**Hand-over after the customer visit: ball screw linear module**

The customer makes motion units for small numerically controlled machines and sells them through dealers. He wants a ball screw linear module that moves and positions parts. It comes complete with motor and dirt protection, and as a bare axis to which the user fits his own stepper. Volume is 500 of each a year. It is a middle-priced product: cost matters, but not above accuracy.

**Work**
- Move 110 kg, centred on the carriage, at 500 mm/s, reaching full speed within 50 mm.
- At least 200 mm of programmable travel.
- 3,840 N peak thrust. The end stops must bear it if a slow setting-up move overruns.
- Repeat within 0.02 mm.
- Last 10,000 km.
- It always lies flat, bolted to a machine bed with M6 screws from above or below.

**Room**
- 650 mm long without the motor; 185 mm wide and 120 mm high with it.
- Complete, with motor: 18 kg at most.

**It must fit**
- The dealers' stock servo: 80 frame, 750 W, 220 V, 3,000 rpm, 2.39 Nm rated, 7.2 Nm peak. Shaft 19 x 35, pilot 70, four M5 on a 90 circle. Its drive sits in the machine's cabinet and brakes on a power cut.
- On the bare axis, NEMA 34 (pilot 73, M5 on 69.6 square, shaft 14) and NEMA 23 (pilot 38.1, M4 on 47.14 square, shaft 6.35).
- Users' flat load plates: two rows of four M6 at 50 pitch, rows 152 apart.
- Users' own position switches, on M3 nuts.

**Surroundings**
Indoors, with dry chips and dust falling from above and no coolant jets. The machine guards the bare axis. Temperature can change by 30 K.

**The maker**
A shop that machines aluminium and steel. Its mills take 650 mm in one clamping. Its fitters build with hex keys and simple presses, and there is no time for shimming or scraping. Dealers' customers must be able to change a motor with the same keys.

# The design

Positions are in mm: heights from the underside, sideways from the centre plane.

## What the motor and load settle

1. **Lead 10.** At 3,000 rpm, 500 mm/s needs 10 mm a turn. A lead of 5 gives only 250 mm/s. A lead of 20 halves the peak thrust to about 1,920 N. With 10 and 85 % efficiency, peak thrust is 7.2 x 2π x 0.85 / 0.010 = 3,845 N, and rated thrust is about 1,280 N.

2. **The ramp.** Reaching 500 mm/s in 50 mm is 2.5 m/s². The load and about 4 kg of carriage need 114 x 2.5 = 285 N. With rotor, screw and friction I estimate 550 N, under half the rated thrust.

3. **Screw 20 in diameter, rolled, two starts.** Its root is 17.2 and its bearings stand 464 apart. It whips at 15.1 x 10⁷ x 17.2 / 464² = 12,000 rpm, four times its top speed.

4. **Motor in line.** Beside the body, the 80 frame would make the width 150 + 80 = 230, against 185 allowed. In line, the body is 578 long and the motor adds 150.

## A body that is also the machine bed

5. **One extruded base, 550 long and 150 wide, in 6063-T6.** A plate with bolted side walls would add joints to machine and fit. One profile holds the rail seats, side walls, sensor slots and foot slots. At 550 it fits the mills in one clamping, so both seats, their shoulders and the supports' dowel holes share one datum.

6. **Rails beside the screw.** Two 15 mm rails stand 84 apart on seats at height 20. The nut hangs between them, with its axis at 48, only 4 above the blocks' tops. This keeps the stage low. The carriage's middle lies 7.5 nearer the motor than the blocks' middle, so at rest the two blocks at that end carry the most: 110 x 9.81 x (0.5 + 7.5 / 96) / 2 = 312 N each.

## Keeping chips out while the load passes over the cover

7. **A fixed cover, with the carriage wrapped round its edges.** Bellows would need a longer body, since the far end leaves them only 23 mm to fold 250 mm of travel into, and they wear. Instead the carriage's deck runs under the cover. It folds down over the base's upstands, passes beneath the cover's skirts and rises outside as two wings, whose tops take the load plate at 109. The labyrinth's gaps are 1.5 to 2, with nothing rubbing.

8. **Deck 7 thick over the upstands.** Half the load, 540 N, acts 32 outside the pad's edge: 540 x 32 / (180 x 7² / 6) = 12 MPa.

## Thrust at one end, growth at the other

9. **A back-to-back pair of 30 degree 7002 bearings near the motor.** It is permitted 4,000 N against 3,840. At a constant 550 N it lasts (7,600 / 550)³ x 10 km = 26,000 km before preload; 10,000 km allows 760 N, preload included. A locknut clamps the inner rings between two collars; a retainer with four M4 screws clamps the outer rings.

10. **A sliding 6002 at the far end.** Over 30 K, steel and aluminium part by 464 x 11 x 10⁻⁶ x 30 = 0.15 mm. A second fixed end would turn that into bearing load. An M6 button-head screw and a washer in the screw's tail hold the inner ring; a circlip would need pliers, which the fitters don't have. The tail ends 0.5 inside the ring, so that the washer bears on the ring.

11. **Dowels line up the supports.** Four M5 screws at 5 kN and 0.2 friction hold the fixed support with 4 kN. Two 6 mm dowels, 8 deep in the base, add 2 x 6 x 8 x 100 MPa = 9.6 kN. The far support's dowels have 0.07 of play, so that two M4 screws can draw it against the far plate, which takes the stop's thrust.

12. **One rail leads.** The left rail is pressed to its shoulder. The right shoulder stands back 0.5, and the blocks set that rail. The nut has 0.1 of room all round and finds the screw's line. No shims are needed.

## The ends of travel

13. **Four polyurethane buffers, for slow overruns only.** They leave 250 of travel; limits set 5 short of each leave 240. At full speed the load and rotor hold about 25 J, too much for them. The drive takes that: at peak current 25 J / 3,840 N is 7 mm, and its brake on a power cut needs an estimated 15 mm, both inside the 50 mm ramp. At the motor end the carriage's edge and a nut screw's head strike each buffer, so a steel washer faces it.

## Two motor faces on one axis

14. **Besides the cover and motor, only the motor plate and coupling change.** The servo's coupling is rated 17 Nm against 7.2. The stepper plate has the NEMA 34 pilot and, 5 deep like it, a NEMA 23 pocket; a slit bush reduces the hub's bore from 14 to 6.35. Hubs clamp from above with a hex key.

15. **No brake and no cable chain.** The module lies flat, and both servo leads leave the standing motor. Switches go on M3 nuts in the side slots.

## Making 500 of each a year

- **Base, cover, carriage, nut housing:** extruded 6063-T6, then milled. The dies leave stock on the faces that guide. The base's seats are tapped from below, so their top faces are cut last and clean.
- **End plates and supports:** milled 6061-T6. Each support's feet and bore are cut in one set-up, which holds the centre height.
- **Collars, locknut:** turned C45. Collars are hardened and ground for the seals.
- **Retainer:** milled C45.
- **Buffers:** moulded TPU.
- **Side strips:** extruded PVC.
- **Bought:** screw and nut, guides, bearings, seals, couplings, motor, fasteners.

## Assembly and service

1. Screw down the left rail; leave the right one finger tight.
2. Screw the blocks under the nut housing and run it on from the far end.
3. Enter screw and nut from the motor end.
4. Fit one collar, the filled fixed support with its dowels, the second collar and the locknut, then key and coupling.
5. Fit the far bearing with its washer and screw, then its support.
6. Run the housing to both ends, then tighten the right rail and the nut.
7. Add carriage, strips, slot nuts and end plates. Draw the far support to its plate before tightening its feet.
8. Bolt on the motor, clamp its hub from above, grease, and fit the cover.

To change a servo, take off the load plate and the cover, loosen the hub and undo four screws. Greasing also needs both off.

## Check against the brief

| Target | Verdict |
|---|---|
| 110 kg, centred | Carriage suffices at 12 MPa, as 6063-T6 yields at about 170; at most 312 N of the load on a block at rest, the guides' rating is to be confirmed |
| 500 mm/s | Motor, lead and whip allow it at 3,000 rpm; the nut's speed rating is to be confirmed |
| Full speed within 50 mm | To be tested; estimated 550 N of 1,280 |
| 200 mm travel | Met: 240 |
| 3,840 N peak | Support (9.6 kN on its dowels) and coupling (17 Nm against 7.2) suffice; motor and thrust pair rest on an estimated 85 % efficiency, so the thrust is to be measured; the nut's and the guides' ratings are to be confirmed |
| Stops bear peak thrust | To be tested |
| 0.02 mm repeatability | To be tested at a steady temperature, once the nut's order limits its play; missed over 30 K, where the nut drifts by up to 300 x 11 x 10⁻⁶ x 30 = 0.1 mm |
| 10,000 km | Not shown: the thrust pair's life is to be worked out with its preload; screw and guides to be confirmed |
| Dry chips and dust from above | To be tested; the cover's skirts hang 6.5 below the upstands' tops |
| 650 x 185 x 120 | Met: 578 x 166 x 109 |
| 18 kg | About 16 estimated; to be weighed |
| Motor faces, load plate, M6 bed screws, M3 nuts | Met: pilots 70, 73.1 and 38.2, load rows 152 apart, 6.6 bed holes, 5.8 slots for 5.5 nuts; the grip on a short NEMA 23 shaft is to be tested |
| Hex keys, no shims | Met for changing a motor, and no shims; missed in building, where the locknut needs a spanner |
| Middle price | Not costed; parts and hours are to be priced before release |

Weak spots that stay open:
- The thrust pair has only 4 % in hand at peak, and none if the screw is over 88 % efficient. The drive's torque limit must keep it under 4,000 N.
- The buffers overhang their supports' corners, so they squash unevenly. If they fail at 3,840 N, the supports must grow behind them.
- The stepper coupling is rated 7.4 Nm, which limits the NEMA 34 motors that may be fitted. Will that do for the customer?
- A NEMA 23 shaft 20.6 long enters its hub by 8.6, or 12.6 with the coupling slid forward. If it slips, the screw's stub must be longer.
- The long gaps beside the cover stay open to dirt from the side. The customer has to say whether any comes that way.

## Fingers in the gaps, and a screw that grows

These three needs are still missed, and the model below has nothing for them yet. Its release waits for all three.

- **Guard:** the gaps beside the cover also let fingers in, where the carriage can crush them. The machine must guard the complete module like the bare axis, and the customer has to confirm that.
- **Locknut:** may the fitters have one spanner for it? If not, it needs a form that a hex key can tighten.
- **Temperature:** must the 0.02 mm hold over the 30 K? If so, the controller has to correct for the drift, which costs temperature sensors.

design.py (build123d, millimetres) builds the pieces and their assembly, and ends with product, the parts list, where each made piece names the folder of its shop programs. Its other words: bodies: what moves as one, the first standing still; joins: how the copies of a body hold; joints: a tree, each at 0 in the pose drawn; stops: copies that meet at the end of a range; couples: gears, screws, belts and cables; cables: drawn only; order: each copy with the way it comes from, and how far; show: about six seconds of the product at work; stands: false if it is held, hung or bolted down; mounted: what a wall, door or bench holds; carries: the load of its use; yearly: how many are made in a year; spec: the ratings, loads, sizes and flows of such a product; drives: what moves each axis; tools: tool points with their payload; unit: two parts of one bought reducer or screw. Part 1 of 2:

FILE: design.py
"""Ball screw linear module: a complete one with cover and servo motor, and a bare axis for a stepper beside it.

In a module x runs across, y along the travel from the motor plate's outer face, and z up from the base's underside.
"""

import math
from collections import namedtuple

from build123d import *


# ---------------------------------------------------------------- metric screws
PITCH = {3: 0.5, 4: 0.7, 5: 0.8, 6: 1.0}
CLEARANCE = {4: 4.5, 5: 5.5, 6: 6.6}
HEAD_D = {3: 5.5, 4: 7, 5: 8.5, 6: 10}
KEY_AF = {3: 2.5, 4: 3, 5: 4, 6: 5}
COUNTERBORE = {4: (8, 4.5), 6: (11, 6.5)}  # diameter, depth
DRILL_POINT = 140
MOUTH = 0.3  # chamfer at tapped and reamed holes
LEAD_IN = 0.5  # chamfer at seats and pilots
EDGE = 0.5  # chamfer round the end plates, the supports and the rails' ends
CHIP_ROOM = 0.6  # under a reamer
DOWEL_PRESS, DOWEL_PLAY = 0.01, 0.02  # an m6 dowel is pressed into one piece and slides into the other

# ---------------------------------------------------------------- the two modules
AXIS_Z = 48
BASE_LEN, MOTOR_PLATE_T, FAR_PLATE_T = 550, 16, 12
BASE_Y = MOTOR_PLATE_T
FAR_Y = BASE_Y + BASE_LEN
BARE_AT, BARE_TURN = (236, -134, 0), -1.5
CARRIAGE_Y = (221, 241)  # the carriage's motor end: complete module, bare axis

# ---------------------------------------------------------------- base extrusion
FOOT_X, SIDE_X, SIDE_STEP_Z = 75, 74.5, 26
LEDGE_Z, UPSTAND_X, UPSTAND_Z, BEAD_X, WALL = 57.5, 55, 77.5, 46, 3
BASE_PORT, PORT_SLIT = (49.5, 72.5), 2.5  # M6 screw port in the upstand's bead, open to the inside, with 2.5 of wall behind its thread
FLOOR_Z, FLOOR_RELIEF_X, RELIEF = 8, 11, 1
SEAT_Z, SEAT_X, SHOULDER_Z = 20, 25, 23  # the seats reach 1.5 diameters past the supports' dowels
SHOULDER_RELIEF, RELIEF_RUN_OUT_R = 0.5, 20  # the right shoulder stands back along its rail, which finds its place from the left one
ROOM_X = 63
STRIP_Z, STRIP_W, STRIP_T, STRIP_LEN = 34.5, 15, 1.2, BASE_LEN - 1
STRIP_THROAT, STRIP_LIP_X, STRIP_ROOM, STRIP_ROOM_X = 8, 68, 12, 65.5
STRIP_PLAY, STRIP_LEG_T, BARB, BARB_NOSE = 0.2, 0.8, 0.3, 1.7
SENSOR_SLOT_Z, SENSOR_SLOT_MOUTH = 10.3, 3.4
SENSOR_SLOT_W, SENSOR_SLOT_X = 5.8, (73, 70.2)  # takes ISO 4032 M3 nuts and keeps them from turning
SLOT_NUT_AF, SLOT_NUT_T, SLOT_NUT_PITCH, SLOT_NUT_COUNT = 5.5, 2.4, 6.5, 6  # in each slot, for a home and two limit switches
SLOT_NUTS_Y, BARE_NUTS_Y, STRAY_NUT_Y = 335, 77, 140
FOOT_SLOT_X, FOOT_SLOT_MOUTH, FOOT_SLOT_W, FOOT_SLOT_Z = 58, 6.6, 10.6, (3, 8.5)  # takes ISO 4032 M6 nuts
WINDOW_D, WINDOW_DEPTH, WINDOW_SPAN = 12, 3.5, 510  # the nuts drop into the foot slots here
SEAT_PLATE_T, SOLE_HOLE_DEPTH = 9, 5.5  # the seats' threads are cut from below, through holes in the sole and the void above it
BASE_VOIDS = [(38.5, 49.5, 4, SEAT_Z - SEAT_PLATE_T), (53, 64, 12, 19.5)]  # x from, to, z from, to
BASE_LOW_SCREW = (35, 6.5)
PLATE_DOWEL_D, PLATE_DOWEL_LEN, PLATE_DOWEL_PLAY = 4, 16, 0.03
MOUNT_X, MOUNT_PITCH, MOUNT_ROWS, MOUNT_SPOT = 17, 100, 4, 1.5  # M6 holes in the floor
PORT_THREAD, LOW_THREAD = 26, 14

# ---------------------------------------------------------------- cover and end plates
COVER_X, EAVE_Z, CROWN_X, CROWN_Z, CROWN_STEP = 67, 96.5, 39, 103, (41.5, 101.3)
SKIRT_Z = 71
COVER_T, COVER_PLAY = 2.5, 0.15  # the play lets it drop in between the plates
SKIRT_RELIEF, SKIRT_RELIEF_Z = 1, 90.5  # below this its ends stand back, so that it can't wedge when it is lifted askew
COVER_LEN = BASE_LEN - COVER_PLAY
COVER_PORTS = [(38, 95.5), (55.5, 90.5)]  # M4; the motor plate uses the inner pair only
PORT_WALL, PORT_POSTS = 1.9, (5.5, 6.5)  # each port hangs from the roof on a post
SHOULDER = [(SIDE_X, 55), (COVER_X, 60)]
PLATE_RELIEF_X = 24
PLATE_HOLLOW_R = 6  # inside corners take the end mill
ROOF = [(COVER_X, EAVE_Z, 2), (*CROWN_STEP, PLATE_HOLLOW_R), (CROWN_X, CROWN_Z, 1)]
LOW_COUNTERBORE = 7.5
SERVO_PILOT, SERVO_PILOT_DEPTH, SERVO_PCD, SERVO_BORE = 70, 4, 90, 44  # 80 frame servo flange
NEMA34_PILOT, NEMA34_DEPTH, NEMA34_SQUARE = 73.1, 5, 69.6
NEMA23_PILOT, NEMA23_SQUARE, NEMA23_CORNER, NEMA23_CORNER_R = 38.2, 47.14, 26.5, 3.5
NEMA23_POCKET, NEMA23_POCKET_R = 58, 3  # NEMA 23 flanges are 56.4 to 57.2 square

# ---------------------------------------------------------------- guides: EGR15U rail, EGH15CA block
RAIL_X, RAIL_W, RAIL_FIRST, RAIL_PITCH = 42, 15, 35, 60
RAIL_H, RAIL_LEN, RAIL_Y, RAIL_HOLES, RAIL_SINK = 12.5, 440, 108, 7, 5.3
BLOCK_W, BLOCK_H, BLOCK_LIFT, BLOCK_LEN, BLOCK_CAP, BLOCK_HOLES, BLOCK_THREAD = 34, 24, 4.5, 39.8, 10, 26, 6
BLOCK_SPAN, BLOCK_PLAY, NIPPLE_Z = 96, 0.03, 18.5
SHOULDER_X = RAIL_X + RAIL_W / 2
BLOCK_TOP_Z = SEAT_Z + BLOCK_H

# ---------------------------------------------------------------- carriage and nut housing
CARRIAGE_LEN, WING_X, WING_T, WING_Z = 180, 83, 14, (59.5, 109)
DECK_X, DECK_Z, GUTTER_Z = 63, 86, 69.5
LEG_X, ARCH_Z, PAD_X, PAD_Z, VAULT_X = 56.5, 79, (22, 44), 72.5, 16
LOAD_PITCH, LOAD_HOLES, FLAG_HOLES_Z = 50, 4, (76.5, 91.5)
LOAD_THREAD, FLAG_THREAD, DECK_THREAD = 12, 8, 14.5
HOUSING_Y = 15  # behind the carriage's motor end
HOUSING_LEN = CARRIAGE_LEN - HOUSING_Y
TOWER_X, FLANGE_Z = 42.5, 53
FLANGE_X, BELLY_Z, BELLY_CORNER, HOUSING_HOLE = 61, 25, 4, 34
BELLY_X = RAIL_X - BLOCK_W / 2  # the blocks lie against these flanks, which line them up and set the gauge
DECK_SCREW_X, DECK_SCREW_PITCH = 30, 70
DECK_DOWEL_SPAN, DECK_DOWEL_D, DECK_DOWEL_LEN = 44, 5, 16
BLOCK_GRIP = 5

# ---------------------------------------------------------------- ball screw 2010
SCREW_D, GROOVE_PITCH, GROOVE_R, GROOVE_DEPTH = 20, 5, 1.7, 1.4
STARTS = 2
LEAD = STARTS * GROOVE_PITCH
JOURNAL_D, JOURNAL_PITCH, STUB_D = 15, 1, 12
TAIL_D = JOURNAL_D + 0.01  # m5, tight in the 6002
NUT_FLANGE_D, NUT_FLATS, NUT_FLANGE_T, NUT_PCD, WIPER_D = 58, 44, 10, 47, 27
NUT_D, NUT_LEN, NUT_THREAD, WIPER_T = 36, 45, 11.5, 3
WIPER_PRESS = 0.1
NUT_SEAT_D, NUT_SEAT_DEPTH = NUT_D + 0.2, NUT_LEN + 2  # room to set the nut on the screw's line
NUT_HOLE_D = 6.6  # as the standard has them; they leave the M5 screws room
NUT_ANGLES = (0, 45, 135, 180, 225, 315)
NUT_NIPPLE_ANGLE = -22.5

# ---------------------------------------------------------------- screw supports
# The thrust pair is that of a size 15 support unit: 30 degree 7002s, with an axial rating of 7.6 kN and a permissible load of 4 kN.
BEARING_D, BEARING_W, INNER_RING_D = 32, 9, 20.4  # 7002 and 6002
FIXED_Y, FIXED_T, FLOATING_T = 81, 25, 16
SUPPORT_X, SUPPORT_Z, SUPPORT_CORNER, SUPPORT_FOOT = 24, 72, 3, 16
SUPPORT_PLAY, SUPPORT_ROOT_R = 0.2, 6  # a side between the rail shoulders, which only lead a support to its dowels
# The motor plate's two pins lie on the rail seats between the shoulders. These are cut with the supports' dowel holes, so all have one datum
PLATE_DOWEL = (SHOULDER_X - PLATE_DOWEL_PLAY - PLATE_DOWEL_D / 2, SEAT_Z + PLATE_DOWEL_D / 2)
BACK_SCREW, BACK_THREAD = (10, 67), 10  # two M4 draw the floating support against the far plate, which takes its buffers' thrust
FOOT_SCREW_X, FOOT_SCREW_PITCH = 41.5, 12
# Two dowels pass through each support and are pressed into the base. They line the bearings up, and the fixed support's take the screw's thrust.
FOOT_DOWEL_X, FOOT_DOWEL_D, FOOT_DOWEL_LEN, FOOT_DOWEL_DEPTH = 34, 6, 20, 8
FLOATING_PLAY = 0.07  # round the floating support's dowels, so that it can be drawn against the far plate
RETAINER_W, RETAINER_T, RETAINER_R, RETAINER_PCD, RETAINER_SINK, RETAINER_MOUTH = 45, 5, 4, 46, 2.4, 1
SPIGOT, SPIGOT_PLAY, THROAT_D = 1.6, 0.04, 26.5
NIP = 0.6  # the retainer stands this far off the housing, so that it still bears on a pair that is 0.5 narrow
SEAL_D, SEAL_W, SEAL_DEPTH, RETAINER_SEAL_DEPTH = 28, 4, 4.5, 5.5
SEAL_PRESS, LIP_PRESS = 0.2, 0.6  # on the diameter
COLLAR_D, COLLAR_LEN, COLLAR_PLAY = 20, 6, 0.02
LOCKNUT_D, LOCKNUT_AF, LOCKNUT_T = 25, 22, 8
BUFFER_AT, BUFFER_D, BUFFER_TIP_D, BUFFER_T = (19, 68), 17, 15.5, 7
BUFFER_FLOOR, BUFFER_THREAD = 1.5, 10
STRIKER_BORE, STRIKER_D, STRIKER_T = 8.4, 16, 1.6  # an ISO 7089 M8 washer faces each motor-end buffer
SUPPORT_THREAD = 8.6
TAIL_THREAD, TAIL_WASHER = 11.5, (6.4, 18, 1.6)  # M6; ISO 7093 washer: bore, outside, thickness
SEAT_DEPTH = round(SPIGOT - NIP) + 2 * BEARING_W
PAIR_Y = FIXED_Y + SEAT_DEPTH - 2 * BEARING_W
RETAINER_Y = FIXED_Y - NIP
LOCKNUT_Y = PAIR_Y - COLLAR_LEN - LOCKNUT_T
FLOATING_Y = FAR_Y - FLOATING_T
GROOVES_Y = (PAIR_Y + 2 * BEARING_W + COLLAR_LEN, FLOATING_Y + 1)
TAIL_Y = GROOVES_Y[1] + BEARING_W - 0.5  # the tail ends within the 6002, so that the washer bears on the inner ring
TRAVEL_Y = (FIXED_Y + FIXED_T + BUFFER_T, FLOATING_Y - BUFFER_T - CARRIAGE_LEN)

# ---------------------------------------------------------------- jaw couplings: the servo's, and a smaller one for a stepper
Coupling = namedtuple("Coupling", "d length hub jaw_root clamp_r clamp_seat screw")
SERVO_COUPLING = Coupling(d=40, length=50, hub=17, jaw_root=10.5, clamp_r=14, clamp_seat=4, screw=5)
STEPPER_COUPLING = Coupling(d=30, length=40, hub=14, jaw_root=9, clamp_r=11, clamp_seat=3, screw=4)
COUPLING_Y, SLIT = 17, 1.5
JAW_GAP, SPIDER_RING = 2, 1.5
SERVO_SHAFT_D, SERVO_SHAFT_LEN, STEPPER_SHAFT_D = 19, 35, 14
# The stepper hub takes a NEMA 34 shaft, or a NEMA 23 shaft in its bush (also sold with a bore of 8); for a short shaft the coupling slides up to 4 toward the motor.
NEMA23_SHAFT_D, BUSH_SLIT = 6.35, 1
KEYS = {12: (4, 1.8), 14: (5, 2.3), 19: (6, 2.8)}  # DIN 6885: width, depth in the hub
KEY_LEN, KEY_Y = 20, 56
STUB_Y = COUPLING_Y + STEPPER_COUPLING.length - STEPPER_COUPLING.hub
KEY_FLOOR = STUB_D / 2 + KEYS[STUB_D][1] - KEYS[STUB_D][0] - 0.3

# ---------------------------------------------------------------- servo motor, 80 frame
MOTOR_W, MOTOR_FLANGE_T, MOTOR_RIBS_END, MOTOR_BODY_LEN, MOTOR_LEN = 80, 7, 103, 112, 150
MOTOR_FLAT, MOTOR_TIE, MOTOR_SEAM = 26, (22, 35.5), 0.4
MOTOR_TOP_GROOVES = [(8, 1, 1), (12.5, 2, 2), (17, 2.5, 3), (21.5, 2.5, 3)]  # place, width, depth
MOTOR_SIDE_GROOVES = [(17, 2.2, 3), (21.5, 2.2, 3)]
CAP_D, CAP_PLATE_T, CAP_LUG_X, CAP_LUG_W = 70, 6, 39, 34
LEAD_BOX_X, LEAD_BOX_W, LEAD_BOX_Z, LEAD_BOX_SCREWS = 50, 31, (-146, -116), (-130, -141)
STATOR_D, ROTOR_D, STACK_Z, SLOTS, END_TURNS = 70, 40, (-88, -28), 12, 10
MOTOR_BEARINGS = {"front": (20, 47, 14), "rear": (12, 32, 10)}  # 6204 and 6201
DISC_Z, BOARD_Z = -120, -126
LEAD_D, LEAD_OFFSET, PLUG_D, PLUG_LEN = 6, 4, 24, 58
PLUG_PITCH, PLUG_TURNS, PLUG_GROOVE = 1.5, 7, 0.6
PLUGS = [((-117, 15), 23), ((-140, 4), 24)]  # the cable end, and how far the plug is turned from +y
TIE_AT, TIE_TURN, TIE_D = (-105, -45), 27, 23
CORES_D, EARTH_D = 2.5, 1.8  # a lead's wires inside the motor
CORE_WAY, EARTH_AT = (26, LEAD_OFFSET), (24, 13)  # on the rear shield: the phase wires' hole, the earth screw
LUG_T, LUG_BARREL, WASHER_T = 0.5, (3.3, -3.3), 0.4  # the earth wire's ring lug and its washer
SOCKET = (8, -LEAD_OFFSET, BOARD_Z - 4.6)
LEAD_MOUTH = (LEAD_BOX_X - 3.5, LEAD_BOX_Z[1] - 3.5)  # x, z in the middle of the cover's slanted face
CAP_Z = -MOTOR_BODY_LEN - CAP_PLATE_T
NOTCH_DEPTH, BOX_SCREW_X = 4, LEAD_BOX_X - 2.5


# ================================================================ patterns and faces
def both(*points):
    """Each point and its mirror image in x."""
    return [(side * x, v) for x, v in points for side in (-1, 1)]


def row(middle, pitch, count):
    return [middle + pitch * (k - (count - 1) / 2) for k in range(count)]


def circle_of(diameter, angles, z=0):
    return [(diameter / 2 * math.cos(math.radians(a)), z + diameter / 2 * math.sin(math.radians(a))) for a in angles]


def square_of(side, z=0):
    return both((side / 2, z - side / 2), (side / 2, z + side / 2))


def pinwheel(x, y):
    return [(x, y), (-y, x), (-x, -y), (y, -x)]


def under_supports(fixed, floating):
    """Where points of the two supports' feet lie on the base."""
    return [(x, FIXED_Y - BASE_Y + y) for x, y in fixed] + [(x, FLOATING_Y - BASE_Y + y) for x, y in floating]


DIAGONALS = (45, 135, 225, 315)
RAIL_HOLES_Y = [RAIL_FIRST + k * RAIL_PITCH for k in range(RAIL_HOLES)]
RAIL_SCREWS = both(*[(RAIL_X, RAIL_Y - BASE_Y + y) for y in RAIL_HOLES_Y])
FIXED_FEET = both(*[(FOOT_SCREW_X, y) for y in row(FIXED_T / 2, FOOT_SCREW_PITCH, 2)])
FLOATING_FEET = both((FOOT_SCREW_X, FLOATING_T / 2))
FIXED_DOWELS, FLOATING_DOWELS = both((FOOT_DOWEL_X, FIXED_T / 2)), both((FOOT_DOWEL_X, FLOATING_T / 2))
FOOT_SCREWS, FOOT_DOWELS = under_supports(FIXED_FEET, FLOATING_FEET), under_supports(FIXED_DOWELS, FLOATING_DOWELS)
MOUNT_HOLES = both(*[(MOUNT_X, y) for y in row(BASE_LEN / 2, MOUNT_PITCH, MOUNT_ROWS)])
WINDOWS = both(*[(FOOT_SLOT_X, y) for y in row(BASE_LEN / 2, WINDOW_SPAN, 2)])
RELIEF_Y = (RAIL_Y - BASE_Y, RAIL_Y - BASE_Y + RAIL_LEN)
BLOCKS = both(*[(RAIL_X, y) for y in row(HOUSING_LEN / 2, BLOCK_SPAN, 2)])
BLOCK_SCREWS = [(x + u, y + v) for x, y in BLOCKS for u, v in square_of(BLOCK_HOLES)]
DECK_SCREWS = both(*[(DECK_SCREW_X, y) for y in row(HOUSING_LEN / 2, DECK_SCREW_PITCH, 3)])
DECK_DOWELS = [(side * DECK_SCREW_X, HOUSING_LEN / 2 + side * DECK_DOWEL_SPAN / 2) for side in (-1, 1)]
LOAD_SCREWS = both(*[(WING_X - WING_T / 2, y) for y in row(CARRIAGE_LEN / 2, LOAD_PITCH, LOAD_HOLES)])
NUT_SCREWS = circle_of(NUT_PCD, NUT_ANGLES, AXIS_Z)
RETAINER_SCREWS = circle_of(RETAINER_PCD, DIAGONALS, AXIS_Z)
SERVO_SCREWS = circle_of(SERVO_PCD, DIAGONALS, AXIS_Z)
CENTRE = [(0, AXIS_Z)]
TIE_SCREWS = pinwheel(*MOTOR_TIE)
CAP_SCREWS = pinwheel(-MOTOR_TIE[0], MOTOR_TIE[1] - 1)
BOX_SCREWS = [(y, z) for y in (-12, 12) for z in LEAD_BOX_SCREWS]


def facing_motor(y):
    return Plane((0, y, 0), x_dir=(1, 0, 0), z_dir=(0, -1, 0))


def facing_far(y):
    return Plane((0, y, 0), x_dir=(-1, 0, 0), z_dir=(0, 1, 0))


def facing_up(z, y=0):
    return Plane((0, y, z))


def facing_down(z, y=0):
    return Plane((0, y, z), x_dir=(-1, 0, 0), z_dir=(0, 0, -1))


def on(face, points):
    return [face.location * Pos(*point) for point in points]


ALONG = (0, 1, 0)
STANDING = (Align.CENTER, Align.CENTER, Align.MIN)
HANGING = (Align.CENTER, Align.CENTER, Align.MAX)


# ================================================================ sketches and holes that many pieces share
def outline(corners):
    """A face through the corners (x, y, radius)."""
    with BuildSketch() as sketch:
        Polygon(*[corner[:2] for corner in corners], align=None)
        for radius in sorted({corner[2] for corner in corners} - {0}):
            places = {(round(x, 3), round(y, 3)) for x, y, r in corners if r == radius}
            fillet([v for v in sketch.vertices() if (round(v.X, 3), round(v.Y, 3)) in places], radius)
    return sketch.sketch


def symmetric(half):
    """A face from the corners of its right half, listed from bottom to top."""
    return outline(half + [(-x, y, radius) for x, y, radius in reversed(half)])


def turned(points):
    """A solid of revolution about z through the points (diameter, z)."""
    with BuildPart() as body:
        with BuildSketch(Plane.XZ):
            Polygon(*[(d / 2, z) for d, z in points], align=None)
        revolve(axis=Axis.Z)
    return body.part


def drill_tip(d):
    return d / 2 / math.tan(math.radians(DRILL_POINT / 2))


def tap_drill_depth(size, thread):
    return thread + 3 * PITCH[size]


def tapped(size, thread):
    core, deep = size - PITCH[size], tap_drill_depth(size, thread)
    return turned([(0, 0), (size + 2 * MOUTH, 0), (size, -MOUTH), (size, -thread), (core, -thread), (core, -deep), (0, -deep - drill_tip(core))])


def plain(d, depth, mouth=MOUTH):
    return turned([(0, 0), (d + 2 * mouth, 0), (d, -mouth), (d, -depth), (0, -depth)])


def dowel_hole(d, depth):
    drilled = round(d, 1) - 0.2
    return turned([(0, 0), (d + 2 * MOUTH, 0), (d, -MOUTH), (d, -depth), (drilled, -depth), (drilled, -depth - CHIP_ROOM), (0, -depth - CHIP_ROOM - drill_tip(drilled))])


def counterbored(size, through, d=None, sink=None):
    d, sink = d or COUNTERBORE[size][0], sink or COUNTERBORE[size][1]
    return turned([(0, 0), (d, 0), (d, -sink), (CLEARANCE[size], -sink), (CLEARANCE[size], -through), (0, -through)])


def bored(d, depth):
    return turned([(0, 0), (d, 0), (d, -depth), (0, -depth)])


def holes(hole, face, points):
    """Cuts the hole at each point of the face, in the part that is being built."""
    with Locations(*on(face, points)):
        add(hole, mode=Mode.SUBTRACT)


# ================================================================ base, cover, strip
def base_section(stock=0):
    """The base's extrusion; stock is what the die leaves on the rail seats and their shoulders."""
    port_x, port_z = BASE_PORT
    lip, roof = FOOT_SLOT_Z
    near, far = FOOT_SLOT_X - FOOT_SLOT_MOUTH / 2, FOOT_SLOT_X + FOOT_SLOT_MOUTH / 2
    left, right = FOOT_SLOT_X - FOOT_SLOT_W / 2, FOOT_SLOT_X + FOOT_SLOT_W / 2
    underside = [(FLOOR_RELIEF_X, RELIEF, 0), (FLOOR_RELIEF_X + RELIEF, 0, 0),
                 (near, 0, 0.4), (near, lip, 0.4), (left, lip, 0.4), (left, roof, 0.4),
                 (right, roof, 0.4), (right, lip, 0.4), (far, lip, 0.4), (far, 0, 0.4), (FOOT_X, 0, 1)]
    sensor = [(FOOT_X, SENSOR_SLOT_MOUTH / 2, 0.4), (SENSOR_SLOT_X[0], SENSOR_SLOT_MOUTH / 2, 0.4), (SENSOR_SLOT_X[0], SENSOR_SLOT_W / 2, 0.4), (SENSOR_SLOT_X[1], SENSOR_SLOT_W / 2, 0.4)]
    strip = [(SIDE_X, STRIP_W / 2, 0), (SIDE_X - STRIP_T, STRIP_W / 2, 0), (SIDE_X - STRIP_T, STRIP_THROAT / 2, 0.4), (STRIP_LIP_X, STRIP_THROAT / 2, 0),
             (STRIP_LIP_X, STRIP_ROOM / 2, 0.4), (STRIP_ROOM_X, STRIP_ROOM / 2, 0.4)]

    def slot(z, flank):
        return [(x, z - w, r) for x, w, r in flank] + [(x, z + w, r) for x, w, r in reversed(flank)]

    side = [*slot(SENSOR_SLOT_Z, sensor), (FOOT_X, SIDE_STEP_Z - 0.5, 0), (SIDE_X, SIDE_STEP_Z, 0), *slot(STRIP_Z, strip)]
    top = [(SIDE_X, LEDGE_Z, 4), (UPSTAND_X, LEDGE_Z, 1.5), (UPSTAND_X, UPSTAND_Z, 1), (BEAD_X, UPSTAND_Z, 0.5)]
    shelf_z = STRIP_Z + STRIP_ROOM / 2 + WALL
    inside = [(BEAD_X, port_z - 4.5, 0.5), (UPSTAND_X - WALL, port_z - 6, 1), (UPSTAND_X - WALL, LEDGE_Z - WALL, 1),
              (SIDE_X - WALL, LEDGE_Z - WALL, 1), (SIDE_X - WALL, shelf_z, 1), (ROOM_X, shelf_z, 1), (ROOM_X, SHOULDER_Z, 2),
              (SHOULDER_X - stock, SHOULDER_Z, 0), (SHOULDER_X - stock, SEAT_Z + stock, 0), (SEAT_X, SEAT_Z + stock, 0), (SEAT_X, FLOOR_Z, 2)]
    with BuildSketch() as section:
        add(symmetric(underside + side + top + inside))
        for x0, x1, z0, z1 in BASE_VOIDS:
            with Locations(*both(((x0 + x1) / 2, (z0 + z1) / 2))):
                RectangleRounded(x1 - x0, z1 - z0, 1, mode=Mode.SUBTRACT)
        with Locations(*both(BASE_PORT)):
            Circle((6 - PITCH[6]) / 2, mode=Mode.SUBTRACT)
        with Locations(*both((port_x - 3, port_z))):
            Rectangle(4, PORT_SLIT, mode=Mode.SUBTRACT)
    return section.sketch


def make_base():
    with BuildPart() as base:
        extrude(Plane.XZ * base_section(), BASE_LEN, dir=ALONG)
        with BuildSketch(facing_up(SEAT_Z, sum(RELIEF_Y) / 2)):
            with Locations((SHOULDER_X + SHOULDER_RELIEF - RELIEF_RUN_OUT_R, 0)):
                SlotCenterToCenter(RAIL_LEN, 2 * RELIEF_RUN_OUT_R, rotation=90)
        extrude(amount=SHOULDER_Z - SEAT_Z + 1, mode=Mode.SUBTRACT)
        for size, points in ((4, RAIL_SCREWS), (5, FOOT_SCREWS)):
            holes(bored(CLEARANCE[size], SOLE_HOLE_DEPTH), facing_down(0), points)
            holes(bored(size, SEAT_Z + 1), facing_down(0), points)
        holes(bored(WINDOW_D, WINDOW_DEPTH), facing_down(0), WINDOWS)
        holes(counterbored(6, FLOOR_Z, sink=MOUNT_SPOT), facing_up(FLOOR_Z), MOUNT_HOLES)
        for end in (facing_motor(0), facing_far(BASE_LEN)):
            holes(plain(6, PORT_THREAD), end, both(BASE_PORT))
            holes(tapped(4, LOW_THREAD), end, both(BASE_LOW_SCREW))
        holes(dowel_hole(FOOT_DOWEL_D - DOWEL_PRESS, FOOT_DOWEL_DEPTH), facing_up(SEAT_Z), FOOT_DOWELS)
    return base.part


def cover_section():
    inner = [(COVER_X - COVER_T, EAVE_Z - COVER_T + 0.5, 1), (CROWN_STEP[0] - 1, CROWN_STEP[1] - COVER_T, 0), (CROWN_X - 4, CROWN_Z - COVER_T, 0)]
    skirt = [(COVER_X - COVER_T, SKIRT_Z, 1), (COVER_X, SKIRT_Z, 1)]
    core = 4 - PITCH[4]
    with BuildSketch() as section:
        add(symmetric(inner[::-1] + skirt + ROOF))
        for port, post in zip(COVER_PORTS, PORT_POSTS):
            with Locations(*both(port)):
                Circle(core / 2 + PORT_WALL)
                Rectangle(core + 2 * PORT_WALL, post, align=(Align.CENTER, Align.MIN))
                Circle(core / 2, mode=Mode.SUBTRACT)
                Trapezoid(4, 4, 70, align=(Align.CENTER, Align.MAX), mode=Mode.SUBTRACT)
    return section.sketch


def make_cover():
    with BuildPart() as cover:
        extrude(Plane.XZ * cover_section(), COVER_LEN, dir=ALONG)
        with Locations((0, 0, SKIRT_RELIEF_Z), (0, COVER_LEN, SKIRT_RELIEF_Z)):
            Box(2 * FOOT_X, 2 * SKIRT_RELIEF, SKIRT_RELIEF_Z, align=HANGING, mode=Mode.SUBTRACT)
        holes(plain(4, LOW_THREAD), facing_motor(0), both(COVER_PORTS[0]))
        holes(plain(4, LOW_THREAD), facing_far(COVER_LEN), both(*COVER_PORTS))
    return cover.part


def strip_section():
    """A flat face with two barbed legs, which snap behind the lips of the base's side slot. The barbs' sloped backs take up what both profiles stray."""
    throat, lip = STRIP_THROAT / 2, STRIP_LIP_X - SIDE_X
    leg, edge, tip = throat - STRIP_PLAY, STRIP_W / 2 - STRIP_PLAY, lip - BARB - BARB_NOSE
    return symmetric([(leg - STRIP_LEG_T, -STRIP_T, 0.4), (leg - STRIP_LEG_T, tip, 0.2), (leg - 0.2, tip, 0.2), (throat + BARB, lip - BARB, 0),
                      (leg, lip + STRIP_PLAY, 0), (leg, -STRIP_T, 0), (edge, -STRIP_T, 0), (edge, 0, 0.4)])


def make_strip():
    with BuildPart() as strip:
        extrude(Plane.XZ * strip_section(), STRIP_LEN, dir=ALONG)
    return strip.part


# ================================================================ end plates
def plate_outline():
    return symmetric([(PLATE_RELIEF_X, RELIEF, PLATE_HOLLOW_R), (PLATE_RELIEF_X + 2.5, 0, 1), (FOOT_X, 0, 1.5),
                      (FOOT_X, SIDE_STEP_Z - 1, 1), (SIDE_X, SIDE_STEP_Z + 1, PLATE_HOLLOW_R),
                      (*SHOULDER[0], 2), (*SHOULDER[1], PLATE_HOLLOW_R), *ROOF])


def end_plate(thickness, outer, small_screws):
    """What all three end plates share: the outline, and sunk screws into the base and what else they hold."""
    with BuildPart() as plate:
        extrude(Plane.XZ * plate_outline(), thickness, dir=ALONG)
        chamfer(plate.faces().filter_by(Axis.Y).edges(), EDGE)
        holes(counterbored(6, thickness), outer, both(BASE_PORT))
        holes(counterbored(4, thickness, d=LOW_COUNTERBORE), outer, both(BASE_LOW_SCREW))
        holes(counterbored(4, thickness), outer, both(*small_screws))
    return plate.part


def make_far_plate():
    with BuildPart() as plate:
        add(end_plate(FAR_PLATE_T, facing_far(FAR_PLATE_T), COVER_PORTS + [BACK_SCREW]))
    return plate.part


def make_servo_plate():
    outer = facing_motor(0)
    with BuildPart() as plate:
        add(end_plate(MOTOR_PLATE_T, outer, COVER_PORTS[:1]))
        holes(plain(SERVO_PILOT, SERVO_PILOT_DEPTH, LEAD_IN), outer, CENTRE)
        holes(plain(SERVO_BORE, MOTOR_PLATE_T, LEAD_IN), outer.offset(-SERVO_PILOT_DEPTH), CENTRE)
        holes(plain(5, MOTOR_PLATE_T), outer, SERVO_SCREWS)
        holes(dowel_hole(PLATE_DOWEL_D - DOWEL_PRESS, PLATE_DOWEL_LEN / 2), facing_far(MOTOR_PLATE_T), both(PLATE_DOWEL))
    return plate.part


def make_stepper_plate():
    outer = facing_motor(0)
    floor = outer.offset(-NEMA34_DEPTH)
    with BuildPart() as plate:
        add(end_plate(MOTOR_PLATE_T, outer, COVER_PORTS[:1]))
        holes(plain(NEMA34_PILOT, NEMA34_DEPTH, LEAD_IN), outer, CENTRE)
        with BuildSketch(outer):
            with Locations(*CENTRE):
                RectangleRounded(NEMA23_POCKET, NEMA23_POCKET, NEMA23_POCKET_R)
            with Locations(*square_of(2 * NEMA23_CORNER, AXIS_Z)):
                Circle(NEMA23_CORNER_R)
        extrude(amount=-NEMA34_DEPTH, mode=Mode.SUBTRACT)
        holes(plain(NEMA23_PILOT, MOTOR_PLATE_T, LEAD_IN), floor, CENTRE)
        holes(plain(5, MOTOR_PLATE_T), outer, square_of(NEMA34_SQUARE, AXIS_Z))
        holes(plain(4, MOTOR_PLATE_T), floor, square_of(NEMA23_SQUARE, AXIS_Z))
        holes(dowel_hole(PLATE_DOWEL_D - DOWEL_PRESS, PLATE_DOWEL_LEN / 2), facing_far(MOTOR_PLATE_T), both(PLATE_DOWEL))
    return plate.part


# ================================================================ carriage and nut housing
def carriage_section(stock=0):
    """The deck folds down over the base's upstands, under the cover's skirts, and up into the wings; stock lies on pads, legs and wing tops."""
    low, high = WING_Z
    inner = WING_X - WING_T
    pad = PAD_Z - stock
    return symmetric([(VAULT_X, ARCH_Z, 1), (PAD_X[0], PAD_Z + 0.5, 0), (PAD_X[0], pad, 0), (PAD_X[1], pad, 0), (PAD_X[1], ARCH_Z, 0.5), (LEG_X, ARCH_Z, 0.5),
                      (LEG_X, low - stock, 0.5), (WING_X, low - stock, 0.5), (WING_X, high + stock, 0), (inner, high + stock, 0),
                      (inner, GUTTER_Z, 1), (DECK_X, GUTTER_Z, 1), (DECK_X, DECK_Z, 0.5)])


def make_carriage():
    with BuildPart() as carriage:
        extrude(Plane.XZ * carriage_section(), CARRIAGE_LEN, dir=ALONG)
        holes(counterbored(6, DECK_Z - PAD_Z), facing_up(DECK_Z, HOUSING_Y), DECK_SCREWS)
        holes(plain(COUNTERBORE[6][0], 1, MOUTH), facing_up(DECK_Z, HOUSING_Y), DECK_SCREWS)
        holes(tapped(6, LOAD_THREAD), facing_up(WING_Z[1]), LOAD_SCREWS)
        holes(dowel_hole(DECK_DOWEL_D + DOWEL_PLAY, DECK_DOWEL_LEN / 2 + 1), facing_down(PAD_Z, HOUSING_Y), [(-x, y) for x, y in DECK_DOWELS])
        for side in (-1, 1):
            flank = Plane((side * WING_X, CARRIAGE_LEN / 2, 0), x_dir=(0, side, 0), z_dir=(side, 0, 0))
            holes(tapped(4, FLAG_THREAD), flank, [(0, z) for z in FLAG_HOLES_Z])
    return carriage.part


def nut_housing_section(stock=0):
    """A tower for the carriage, flanges for the guide blocks and a belly round the nut; stock lies on the top, the block seats and the belly."""
    seat = BLOCK_TOP_Z - stock
    with BuildSketch() as section:
        add(symmetric([(BELLY_X - BELLY_CORNER - stock, BELLY_Z - stock, 0), (BELLY_X + stock, BELLY_Z + BELLY_CORNER + stock, 0), (BELLY_X + stock, seat, 0),
                       (FLANGE_X, seat, 0), (FLANGE_X, FLANGE_Z, 1), (TOWER_X, FLANGE_Z, 1), (TOWER_X, PAD_Z + stock, 0)]))
        with Locations(*CENTRE):
            Circle(HOUSING_HOLE / 2, mode=Mode.SUBTRACT)
    return section.sketch


def make_nut_housing():
    top = facing_up(PAD_Z)
    with BuildPart() as housing:
        extrude(Plane.XZ * nut_housing_section(), HOUSING_LEN, dir=ALONG)
        holes(plain(NUT_SEAT_D, NUT_SEAT_DEPTH, LEAD_IN), facing_motor(0), CENTRE)
        holes(tapped(5, NUT_THREAD), facing_motor(0), NUT_SCREWS)
        holes(counterbored(4, PAD_Z - BLOCK_TOP_Z, sink=PAD_Z - BLOCK_TOP_Z - BLOCK_GRIP), top, BLOCK_SCREWS)
        holes(tapped(6, DECK_THREAD), top, DECK_SCREWS)
        holes(dowel_hole(DECK_DOWEL_D - DOWEL_PRESS, DECK_DOWEL_LEN / 2), top, DECK_DOWELS)
    return housing.part


# ================================================================ screw supports
def support_outline():
    """A tower on two feet, which stand on the rail seats between their shoulders."""
    toe, instep = SHOULDER_X - SUPPORT_PLAY, SEAT_Z + SUPPORT_FOOT
    return symmetric([(toe - 0.8, SEAT_Z, 0), (toe, SEAT_Z + 0.8, 0), (toe, instep, 1), (SUPPORT_X, instep, SUPPORT_ROOT_R), (SUPPORT_X, SUPPORT_Z, SUPPORT_CORNER)])


def make_fixed_housing():
    with BuildPart() as housing:
        extrude(Plane.XZ * support_outline(), FIXED_T, dir=ALONG)
        chamfer(housing.faces().filter_by(Axis.Y).edges(), EDGE)
        holes(plain(BEARING_D, SEAT_DEPTH, LEAD_IN), facing_motor(0), CENTRE)
        holes(plain(THROAT_D, FIXED_T), facing_motor(0), CENTRE)
        holes(plain(SEAL_D, SEAL_DEPTH, LEAD_IN), facing_far(FIXED_T), CENTRE)
        holes(tapped(4, SUPPORT_THREAD), facing_motor(0), RETAINER_SCREWS)
        holes(tapped(4, BUFFER_THREAD), facing_far(FIXED_T), both(BUFFER_AT))
        holes(plain(CLEARANCE[5], SUPPORT_FOOT), facing_up(SEAT_Z + SUPPORT_FOOT), FIXED_FEET)
        holes(plain(FOOT_DOWEL_D + DOWEL_PLAY, SUPPORT_FOOT), facing_up(SEAT_Z + SUPPORT_FOOT), FIXED_DOWELS)
    return housing.part


def make_floating_housing():
    with BuildPart() as housing:
        extrude(Plane.XZ * support_outline(), FLOATING_T, dir=ALONG)
        chamfer(housing.faces().filter_by(Axis.Y).edges(), EDGE)
        holes(plain(BEARING_D, FLOATING_T, LEAD_IN), facing_motor(0), CENTRE)
        holes(tapped(4, BUFFER_THREAD), facing_motor(0), both(BUFFER_AT))
        holes(tapped(4, BACK_THREAD), facing_far(FLOATING_T), both(BACK_SCREW))
        holes(plain(CLEARANCE[5], SUPPORT_FOOT), facing_up(SEAT_Z + SUPPORT_FOOT), FLOATING_FEET)
        holes(plain(FOOT_DOWEL_D + FLOATING_PLAY, SUPPORT_FOOT), facing_up(SEAT_Z + SUPPORT_FOOT), FLOATING_DOWELS)
    return housing.part


def retainer_outline():
    return symmetric([(RETAINER_W / 2, -RETAINER_W / 2, RETAINER_R), (RETAINER_W / 2, RETAINER_W / 2, RETAINER_R)])


def make_retainer():
    """Lies on z = 0; its spigot enters the bearing seat and presses on the outer rings."""
    outer = facing_up(RETAINER_T)
    with BuildPart() as retainer:
        extrude(retainer_outline(), RETAINER_T, dir=(0, 0, 1))
        Cylinder((BEARING_D - SPIGOT_PLAY) / 2, SPIGOT, align=HANGING)
        chamfer(retainer.faces().sort_by(Axis.Z)[0].edges(), MOUTH)
        holes(plain(SEAL_D, RETAINER_SEAL_DEPTH, RETAINER_MOUTH), outer, [(0, 0)])
        holes(plain(THROAT_D, RETAINER_T + SPIGOT), outer, [(0, 0)])
        holes(counterbored(4, RETAINER_T, sink=RETAINER_SINK), outer, circle_of(RETAINER_PCD, DIAGONALS))
    return retainer.part


def ring(bore, outside, width, edge=MOUTH):
    """A ring on z = 0 with all four edges broken."""
    with BuildPart() as body:
        with BuildSketch():
            Circle(outside / 2)
            Circle(bore / 2, mode=Mode.SUBTRACT)
        extrude(amount=width)
        chamfer(body.edges().filter_by(GeomType.CIRCLE), edge)
    return body.part


def make_collar():
    with BuildPart() as collar:
        add(ring(JOURNAL_D + COLLAR_PLAY, COLLAR_D, COLLAR_LEN))
    return collar.part


def make_locknut():
    """M15 x 1, with two spanner flats and an M4 set screw."""
    with BuildPart() as nut:
        add(ring(JOURNAL_D, LOCKNUT_D, LOCKNUT_T, LEAD_IN))
        Box(LOCKNUT_AF, LOCKNUT_D, LOCKNUT_T, align=STANDING, mode=Mode.INTERSECT)
        with Locations(Plane((0, 0, LOCKNUT_T / 2), z_dir=(0, 1, 0))):
            Cylinder(2, LOCKNUT_D / 2, align=STANDING, mode=Mode.SUBTRACT)
    return nut.part


def cup(tip, mouth, height):
    """A drafted cup, with its screw's head sunk well under its rim."""
    return turned([(CLEARANCE[4], 0), (BUFFER_D, 0), (tip, height), (mouth, height), (COUNTERBORE[4][0], BUFFER_FLOOR), (CLEARANCE[4], BUFFER_FLOOR)])


def make_buffer():
    with BuildPart() as buffer:
        add(cup(BUFFER_TIP_D, STRIKER_BORE, BUFFER_T))
        fillet(buffer.faces().sort_by(Axis.Z)[-1].edges(), 0.6)
    return buffer.part


def make_faced_buffer():
    """Moulded onto its steel striker, which spreads the blow over the whole cup."""
    with BuildPart() as buffer:
        add(cup(STRIKER_D, STRIKER_BORE, BUFFER_T - STRIKER_T))
    return buffer.part


def make_striker():
    return turned([(STRIKER_BORE, 0), (STRIKER_D, 0), (STRIKER_D, STRIKER_T), (STRIKER_BORE, STRIKER_T)])


# ================================================================ bought: ball screw, guides, bearings
def make_ball_screw():
    """Along z, which counts as a module's y: drive stub, locknut thread, journal, rolled grooves, far journal."""
    start, end = GROOVES_Y
    step = LOCKNUT_Y - 0.5
    centre = SCREW_D / 2 - GROOVE_DEPTH + GROOVE_R
    with BuildPart() as turn:
        with BuildSketch(Plane.XZ):
            with Locations((centre, 0)):
                Circle(GROOVE_R)
        sweep(path=Helix(LEAD, LEAD, centre, mode=Mode.PRIVATE), is_frenet=True)
    with BuildPart() as screw:
        add(turned([(0, STUB_Y), (STUB_D - 1, STUB_Y), (STUB_D, STUB_Y + 0.5), (STUB_D, step), (JOURNAL_D - 1, step), (JOURNAL_D, step + 0.5),
                    (JOURNAL_D, start), (SCREW_D, start), (SCREW_D, end), (TAIL_D, end),
                    (TAIL_D, TAIL_Y - 0.5), (TAIL_D - 1, TAIL_Y), (0, TAIL_Y)]))
        holes(tapped(6, TAIL_THREAD), facing_up(TAIL_Y), [(0, 0)])
        with Locations(*[Pos(0, 0, z) * Rot(0, 0, 100) for z in range(start - LEAD, end + GROOVE_PITCH, GROOVE_PITCH)]):
            add(turn.part, mode=Mode.SUBTRACT)
        with BuildSketch(Plane.YZ.offset(KEY_FLOOR)):
            with Locations((0, KEY_Y)):
                SlotOverall(KEY_LEN, KEYS[STUB_D][0], rotation=90)
        extrude(amount=STUB_D, mode=Mode.SUBTRACT)
    return screw.part


def make_key():
    with BuildPart() as key:
        with BuildSketch(Plane.YZ):
            SlotOverall(KEY_LEN, KEYS[STUB_D][0], rotation=90)
        extrude(amount=KEYS[STUB_D][0])
    return key.part


def make_ball_nut():
    """DIN 69051 form B flange under z = 0, with its grease port in the face; the body above it, its balls left out"""
    with BuildPart() as nut:
        Cylinder(NUT_FLANGE_D / 2, NUT_FLANGE_T, align=HANGING)
        Box(NUT_FLANGE_D, NUT_FLATS, NUT_FLANGE_T, align=HANGING, mode=Mode.INTERSECT)
        Cylinder(NUT_D / 2 - 0.01, NUT_LEN, align=STANDING)
        chamfer(nut.faces().sort_by(Axis.Z)[-1].edges(), 0.8)
        Hole(SCREW_D / 2 + 0.05)
        with Locations(*circle_of(NUT_PCD, NUT_ANGLES)):
            Hole(NUT_HOLE_D / 2)
        with Locations((0, 0, -NUT_FLANGE_T), (0, 0, NUT_LEN - WIPER_T)):
            Cylinder(WIPER_D / 2, WIPER_T, align=STANDING, mode=Mode.SUBTRACT)
        with Locations(Pos(0, 0, -NUT_FLANGE_T) * Rot(0, 0, NUT_NIPPLE_ANGLE) * Pos(NUT_PCD / 2, 0, 0)):
            Cylinder(2, 5, align=STANDING, mode=Mode.SUBTRACT)
    return nut.part


def make_wiper():
    return ring(SCREW_D + 0.1, WIPER_D + WIPER_PRESS, WIPER_T)


def make_nipple():
    """An M4 flush grease nipple, its thread under z = 0. The gun's pointed nozzle, 6 thick, is pressed into its funnel: it needs no room for a coupler."""
    with BuildPart() as nipple:
        with BuildSketch():
            RegularPolygon(2.5, 6, major_radius=False)
        extrude(amount=2)
        Cylinder(2, 3.5, align=HANGING)
        add(turned([(0, 2), (4, 2), (1.5, 0.8), (1.5, 0), (0, 0)]), mode=Mode.SUBTRACT)
    return nipple.part


def rail_section(play=0):
    half, waist = RAIL_W / 2 + play, 5.5 + play
    return symmetric([(half - 0.5, -play, 0), (half, 0.5, 0), (half, 3, 0), (waist, 5, 0), (waist, 7 - play, 0), (half, 9 - play, 0),
                      (half, 10.5 + play, 0), (waist, RAIL_H + play, 0)])


def make_rail():
    with BuildPart() as rail:
        extrude(Plane.XZ * rail_section(), RAIL_LEN, dir=ALONG)
        chamfer(rail.faces().filter_by(Axis.Y).edges(), EDGE)
        holes(counterbored(4, RAIL_H, d=7.5, sink=RAIL_SINK), facing_up(RAIL_H), [(0, y) for y in RAIL_HOLES_Y])
    return rail.part


def make_block():
    with BuildPart() as block:
        with BuildSketch(Plane.XZ):
            add(symmetric([(BLOCK_W / 2, BLOCK_LIFT, 0.5), (BLOCK_W / 2, BLOCK_H - 0.5, 0), (BLOCK_W / 2 - 0.5, BLOCK_H, 0)]))
            add(rail_section(BLOCK_PLAY), mode=Mode.SUBTRACT)
        extrude(amount=BLOCK_LEN / 2, both=True)
        holes(plain(4, BLOCK_THREAD), facing_up(BLOCK_H), square_of(BLOCK_HOLES))
    return block.part


def make_block_cap():
    """Ball returns and wiper in one, from y = 0, with two screw heads and a grease port."""
    depth = BLOCK_CAP - 1.5
    with BuildPart() as cap:
        with BuildSketch(Plane.XZ):
            add(symmetric([(BLOCK_W / 2 - 0.4, BLOCK_LIFT, 1), (BLOCK_W / 2 - 0.4, BLOCK_H - 0.6, 1)]))
            add(rail_section(0.1), mode=Mode.SUBTRACT)
        extrude(amount=depth, dir=ALONG)
        with Locations(*on(facing_far(depth), both((12, 14)))):
            Cylinder(2.2, BLOCK_CAP - depth, align=STANDING)
        holes(plain(4, 4), facing_far(depth), [(0, NIPPLE_Z)])
    return cap.part


def make_inner_ring():
    return ring(JOURNAL_D, INNER_RING_D, BEARING_W)


def outer_ring(bore, outside, width):
    """The outer ring, in one with its balls, cage and any shields, which lie a little under its faces"""
    race = outside - (outside - bore) * 0.4
    return turned([(bore, 0.5), (race, 0.5), (race, 0), (outside - 0.6, 0), (outside, 0.3), (outside, width - 0.3),
                   (outside - 0.6, width), (race, width), (race, width - 0.5), (bore, width - 0.5)])


def make_outer_ring():
    return outer_ring(INNER_RING_D + 0.1, BEARING_D, BEARING_W)


def make_seal():
    """A lip seal, its open side at z = 0."""
    rim, lip = SEAL_D + SEAL_PRESS, COLLAR_D - LIP_PRESS
    return turned([(SEAL_D - 0.4, 0), (rim, 0.6), (rim, SEAL_W - 0.4), (SEAL_D - 0.8, SEAL_W), (COLLAR_D + 1, SEAL_W), (lip, 1.2), (lip, 0.8),
                   (COLLAR_D + 2, 0.6), (COLLAR_D + 3, SEAL_W - 1.2), (SEAL_D - 2, SEAL_W - 1.2), (SEAL_D - 2, 0)])


def make_tail_washer():
    bore, outside, thickness = TAIL_WASHER
    return turned([(bore, 0), (outside, 0), (outside, thickness), (bore, thickness)])


# ================================================================ bought: jaw couplings
def fingers(size, count, first):
    """Sectors of 30 degrees between the jaws' root circle and the rim."""
    with BuildSketch() as sketch:
        for k in range(count):
            middle = first + k * 360 / count
            Polygon((0, 0), *circle_of(2 * size.d, (middle - 15, middle + 15)), align=None)
        Circle(size.jaw_root, mode=Mode.SUBTRACT)
        Circle(size.d / 2, mode=Mode.INTERSECT)
    return sketch.sketch


def clamp_place(size):
    return Plane((-size.clamp_r, size.clamp_seat, size.hub / 2), z_dir=(0, 1, 0)).location

def hub(size, bore, first_jaw=30):
    """A clamp hub on z = 0: keyway toward +x, slit toward -x, three jaws on top."""
    width, depth = KEYS[bore]
    with BuildPart() as body:
        add(ring(bore, size.d, size.hub, LEAD_IN))
        extrude(Plane.XY.offset(size.hub - 1) * fingers(size, 3, first_jaw), size.length - 2 * size.hub - JAW_GAP + 1)
        Box(bore / 2 + depth, width, size.hub, align=(Align.MIN, Align.CENTER, Align.MIN), mode=Mode.SUBTRACT)
        Box(size.d, SLIT, size.hub, align=(Align.MAX, Align.CENTER, Align.MIN), mode=Mode.SUBTRACT)
        with Locations(clamp_place(size)):
            Cylinder(HEAD_D[size.screw] / 2 + 0.25, size.d, align=STANDING, mode=Mode.SUBTRACT)
            Cylinder(CLEARANCE[size.screw] / 2, size.clamp_seat, align=HANGING, mode=Mode.SUBTRACT)
            Cylinder(size.screw / 2, size.d, align=HANGING, mode=Mode.SUBTRACT)
    return body.part


def spider(size):
    with BuildPart() as body:
        with BuildSketch():
            add(fingers(size, 6, 0))
            Circle(size.jaw_root)
            Circle(size.jaw_root - SPIDER_RING, mode=Mode.SUBTRACT)
        extrude(amount=size.length - 2 * size.hub - 2 * JAW_GAP)
    return body.part


def make_screw_hub():
    return hub(SERVO_COUPLING, STUB_D, first_jaw=90)


def make_servo_hub():
    return hub(SERVO_COUPLING, SERVO_SHAFT_D)


def make_spider():
    return spider(SERVO_COUPLING)


def make_small_screw_hub():
    return hub(STEPPER_COUPLING, STUB_D, first_jaw=90)


def make_stepper_hub():
    return hub(STEPPER_COUPLING, STEPPER_SHAFT_D)


def make_reducing_bush():
    """Slit toward -x, in line with its hub."""
    with BuildPart() as bush:
        add(ring(NEMA23_SHAFT_D, STEPPER_SHAFT_D, STEPPER_COUPLING.hub))
        Box(STEPPER_SHAFT_D, BUSH_SLIT, STEPPER_COUPLING.hub, align=(Align.MAX, Align.CENTER, Align.MIN), mode=Mode.SUBTRACT)
    return bush.part


def make_small_spider():
    return spider(STEPPER_COUPLING)


# ================================================================ bought: servo motor, its flange on z = 0 and its shaft along +z
def motor_section(width):
    """A square whose corners are hollowed for the flange screws."""
    with BuildSketch() as section:
        Rectangle(width, width)
        with Locations(*square_of(2 * MOTOR_FLAT + 30)):
            RectangleRounded(30, 30, 7, mode=Mode.SUBTRACT)
        fillet([v for v in section.vertices() if max(abs(v.X), abs(v.Y)) > width / 2 - 0.1], 1.5)
    return section.sketch


def make_motor_case():
    front, rear = MOTOR_BEARINGS["front"], MOTOR_BEARINGS["rear"]
    with BuildPart() as case:
        with BuildSketch():
            RectangleRounded(MOTOR_W, MOTOR_W, 8)
            with Locations(*circle_of(SERVO_PCD, DIAGONALS)):
                Circle(3, mode=Mode.SUBTRACT)
        extrude(amount=-MOTOR_FLANGE_T)
        extrude(Plane.XY.offset(-MOTOR_FLANGE_T) * motor_section(MOTOR_W), MOTOR_FLANGE_T - MOTOR_BODY_LEN)
        add(turned([(0, 0), (SERVO_PILOT - 0.02, 0), (SERVO_PILOT - 0.02, 2.5), (SERVO_PILOT - 1, 3), (0, 3)]))
        with BuildSketch(Plane.XY.offset(-MOTOR_FLANGE_T)):
            for place, width, depth in MOTOR_TOP_GROOVES:
                with Locations(*both((place, MOTOR_W / 2), (place, -MOTOR_W / 2))):
                    Rectangle(width, 2 * depth)
            for place, width, depth in MOTOR_SIDE_GROOVES:
                with Locations(*both((MOTOR_W / 2, place), (MOTOR_W / 2, -place))):
                    Rectangle(2 * depth, width)
        extrude(amount=MOTOR_FLANGE_T - MOTOR_RIBS_END, mode=Mode.SUBTRACT)
        with BuildSketch(Plane.XY.offset(-MOTOR_FLANGE_T), Plane.XY.offset(MOTOR_SEAM - MOTOR_RIBS_END)):
            Rectangle(MOTOR_W + 2, MOTOR_W + 2)
            add(offset(motor_section(MOTOR_W), -MOTOR_SEAM, mode=Mode.PRIVATE), mode=Mode.SUBTRACT)
        extrude(amount=-MOTOR_SEAM, mode=Mode.SUBTRACT)
        with BuildSketch():
            for k, (x, y) in enumerate(pinwheel(MOTOR_TIE[0], MOTOR_TIE[1] + 3)):
                with Locations((x, y)):
                    SlotOverall(13, 7, rotation=90 * (k + 1))
        extrude(amount=-NOTCH_DEPTH, mode=Mode.SUBTRACT)
        shield = rear[2] - MOTOR_BODY_LEN
        add(turned([(0, 3), (front[0] + 1, 3), (front[0] + 1, 0), (front[1], 0), (front[1], -front[2]), (STATOR_D, -front[2]), (STATOR_D, shield),
                    (rear[1], shield), (rear[1], -MOTOR_BODY_LEN), (0, -MOTOR_BODY_LEN)]), mode=Mode.SUBTRACT)
        holes(plain(3, 10), facing_up(-NOTCH_DEPTH), TIE_SCREWS)
        with Locations(*on(facing_up(-MOTOR_BODY_LEN), CAP_SCREWS + [EARTH_AT])):
            Cylinder(1.5, 8, align=STANDING, mode=Mode.SUBTRACT)
        with Locations(*on(facing_up(-MOTOR_BODY_LEN), [CORE_WAY])):
            Cylinder(4, rear[2], align=STANDING, mode=Mode.SUBTRACT)
    return case.part


def make_encoder_cap():
    with BuildPart() as cap:
        extrude(Plane.XY.offset(-MOTOR_BODY_LEN) * motor_section(2 * CAP_LUG_X), -CAP_PLATE_T)
        with BuildSketch(Plane.XY.offset(CAP_Z)):
            Circle(CAP_D / 2)
            Rectangle(CAP_LUG_X, CAP_LUG_W, align=(Align.MIN, Align.CENTER))
        extrude(amount=-MOTOR_LEN - CAP_Z)
        fillet(cap.faces().sort_by(Axis.Z)[0].edges(), 1)
        with Locations((0, 0, -MOTOR_BODY_LEN)):
            Cylinder(CAP_D / 2 - 2.5, MOTOR_LEN - MOTOR_BODY_LEN - 2.5, align=HANGING, mode=Mode.SUBTRACT)
        with Locations((CAP_LUG_X, 0, sum(LEAD_BOX_Z) / 2)):
            Box(20, 16, 22, mode=Mode.SUBTRACT)
        with Locations(*on(facing_up(CAP_Z), CAP_SCREWS)):
            Cylinder(1.7, CAP_PLATE_T, align=STANDING, mode=Mode.SUBTRACT)
            Cylinder(3, MOTOR_LEN, align=HANGING, mode=Mode.SUBTRACT)
        holes(plain(3, 5), Plane.YZ.offset(CAP_LUG_X), BOX_SCREWS)
    return cap.part


def make_lead_cover():
    back, front = LEAD_BOX_Z
    with BuildPart() as cover:
        with BuildSketch(Plane.XZ):
            Polygon((CAP_LUG_X, back), (LEAD_BOX_X - 4, back), (LEAD_BOX_X, back + 2), (LEAD_BOX_X, front - 7), (LEAD_BOX_X - 7, front), (CAP_LUG_X, front), align=None)
        extrude(amount=LEAD_BOX_W / 2, both=True)
        with Locations((CAP_LUG_X, 0, (back + front) / 2 - 2)):
            Box(2 * (LEAD_BOX_X - CAP_LUG_X - 2), 16, 18, mode=Mode.SUBTRACT)
        for y in (-LEAD_OFFSET, LEAD_OFFSET):
            with Locations(Plane((LEAD_MOUTH[0], y, LEAD_MOUTH[1]), z_dir=(1, 0, 1))):
                Cylinder(LEAD_D / 2 + 0.1, 24, mode=Mode.SUBTRACT)
        with Locations(*on(Plane.YZ.offset(BOX_SCREW_X), BOX_SCREWS)):
            Cylinder(2.9, 3, align=STANDING, mode=Mode.SUBTRACT)
            Cylinder(1.7, LEAD_BOX_X - CAP_LUG_X, align=HANGING, mode=Mode.SUBTRACT)
    return cover.part


def stator_slots():
    with BuildSketch() as slots:
        with PolarLocations(26.5, SLOTS):
            Trapezoid(10, 9, 76, rotation=90)
    return slots.sketch


def make_stator():
    with BuildPart() as stator:
        with BuildSketch(Plane.XY.offset(STACK_Z[0])):
            Circle(STATOR_D / 2)
            Circle(ROTOR_D / 2 + 0.5, mode=Mode.SUBTRACT)
            add(stator_slots(), mode=Mode.SUBTRACT)
        extrude(amount=STACK_Z[1] - STACK_Z[0])
    return stator.part


def make_winding():
    with BuildPart() as winding:
        extrude(Plane.XY.offset(STACK_Z[0]) * stator_slots(), STACK_Z[1] - STACK_Z[0])
        with Locations((0, 0, STACK_Z[0] - END_TURNS), (0, 0, STACK_Z[1])):
            add(ring(ROTOR_D + 2, STATOR_D - 5, END_TURNS, 0.8))
    return winding.part
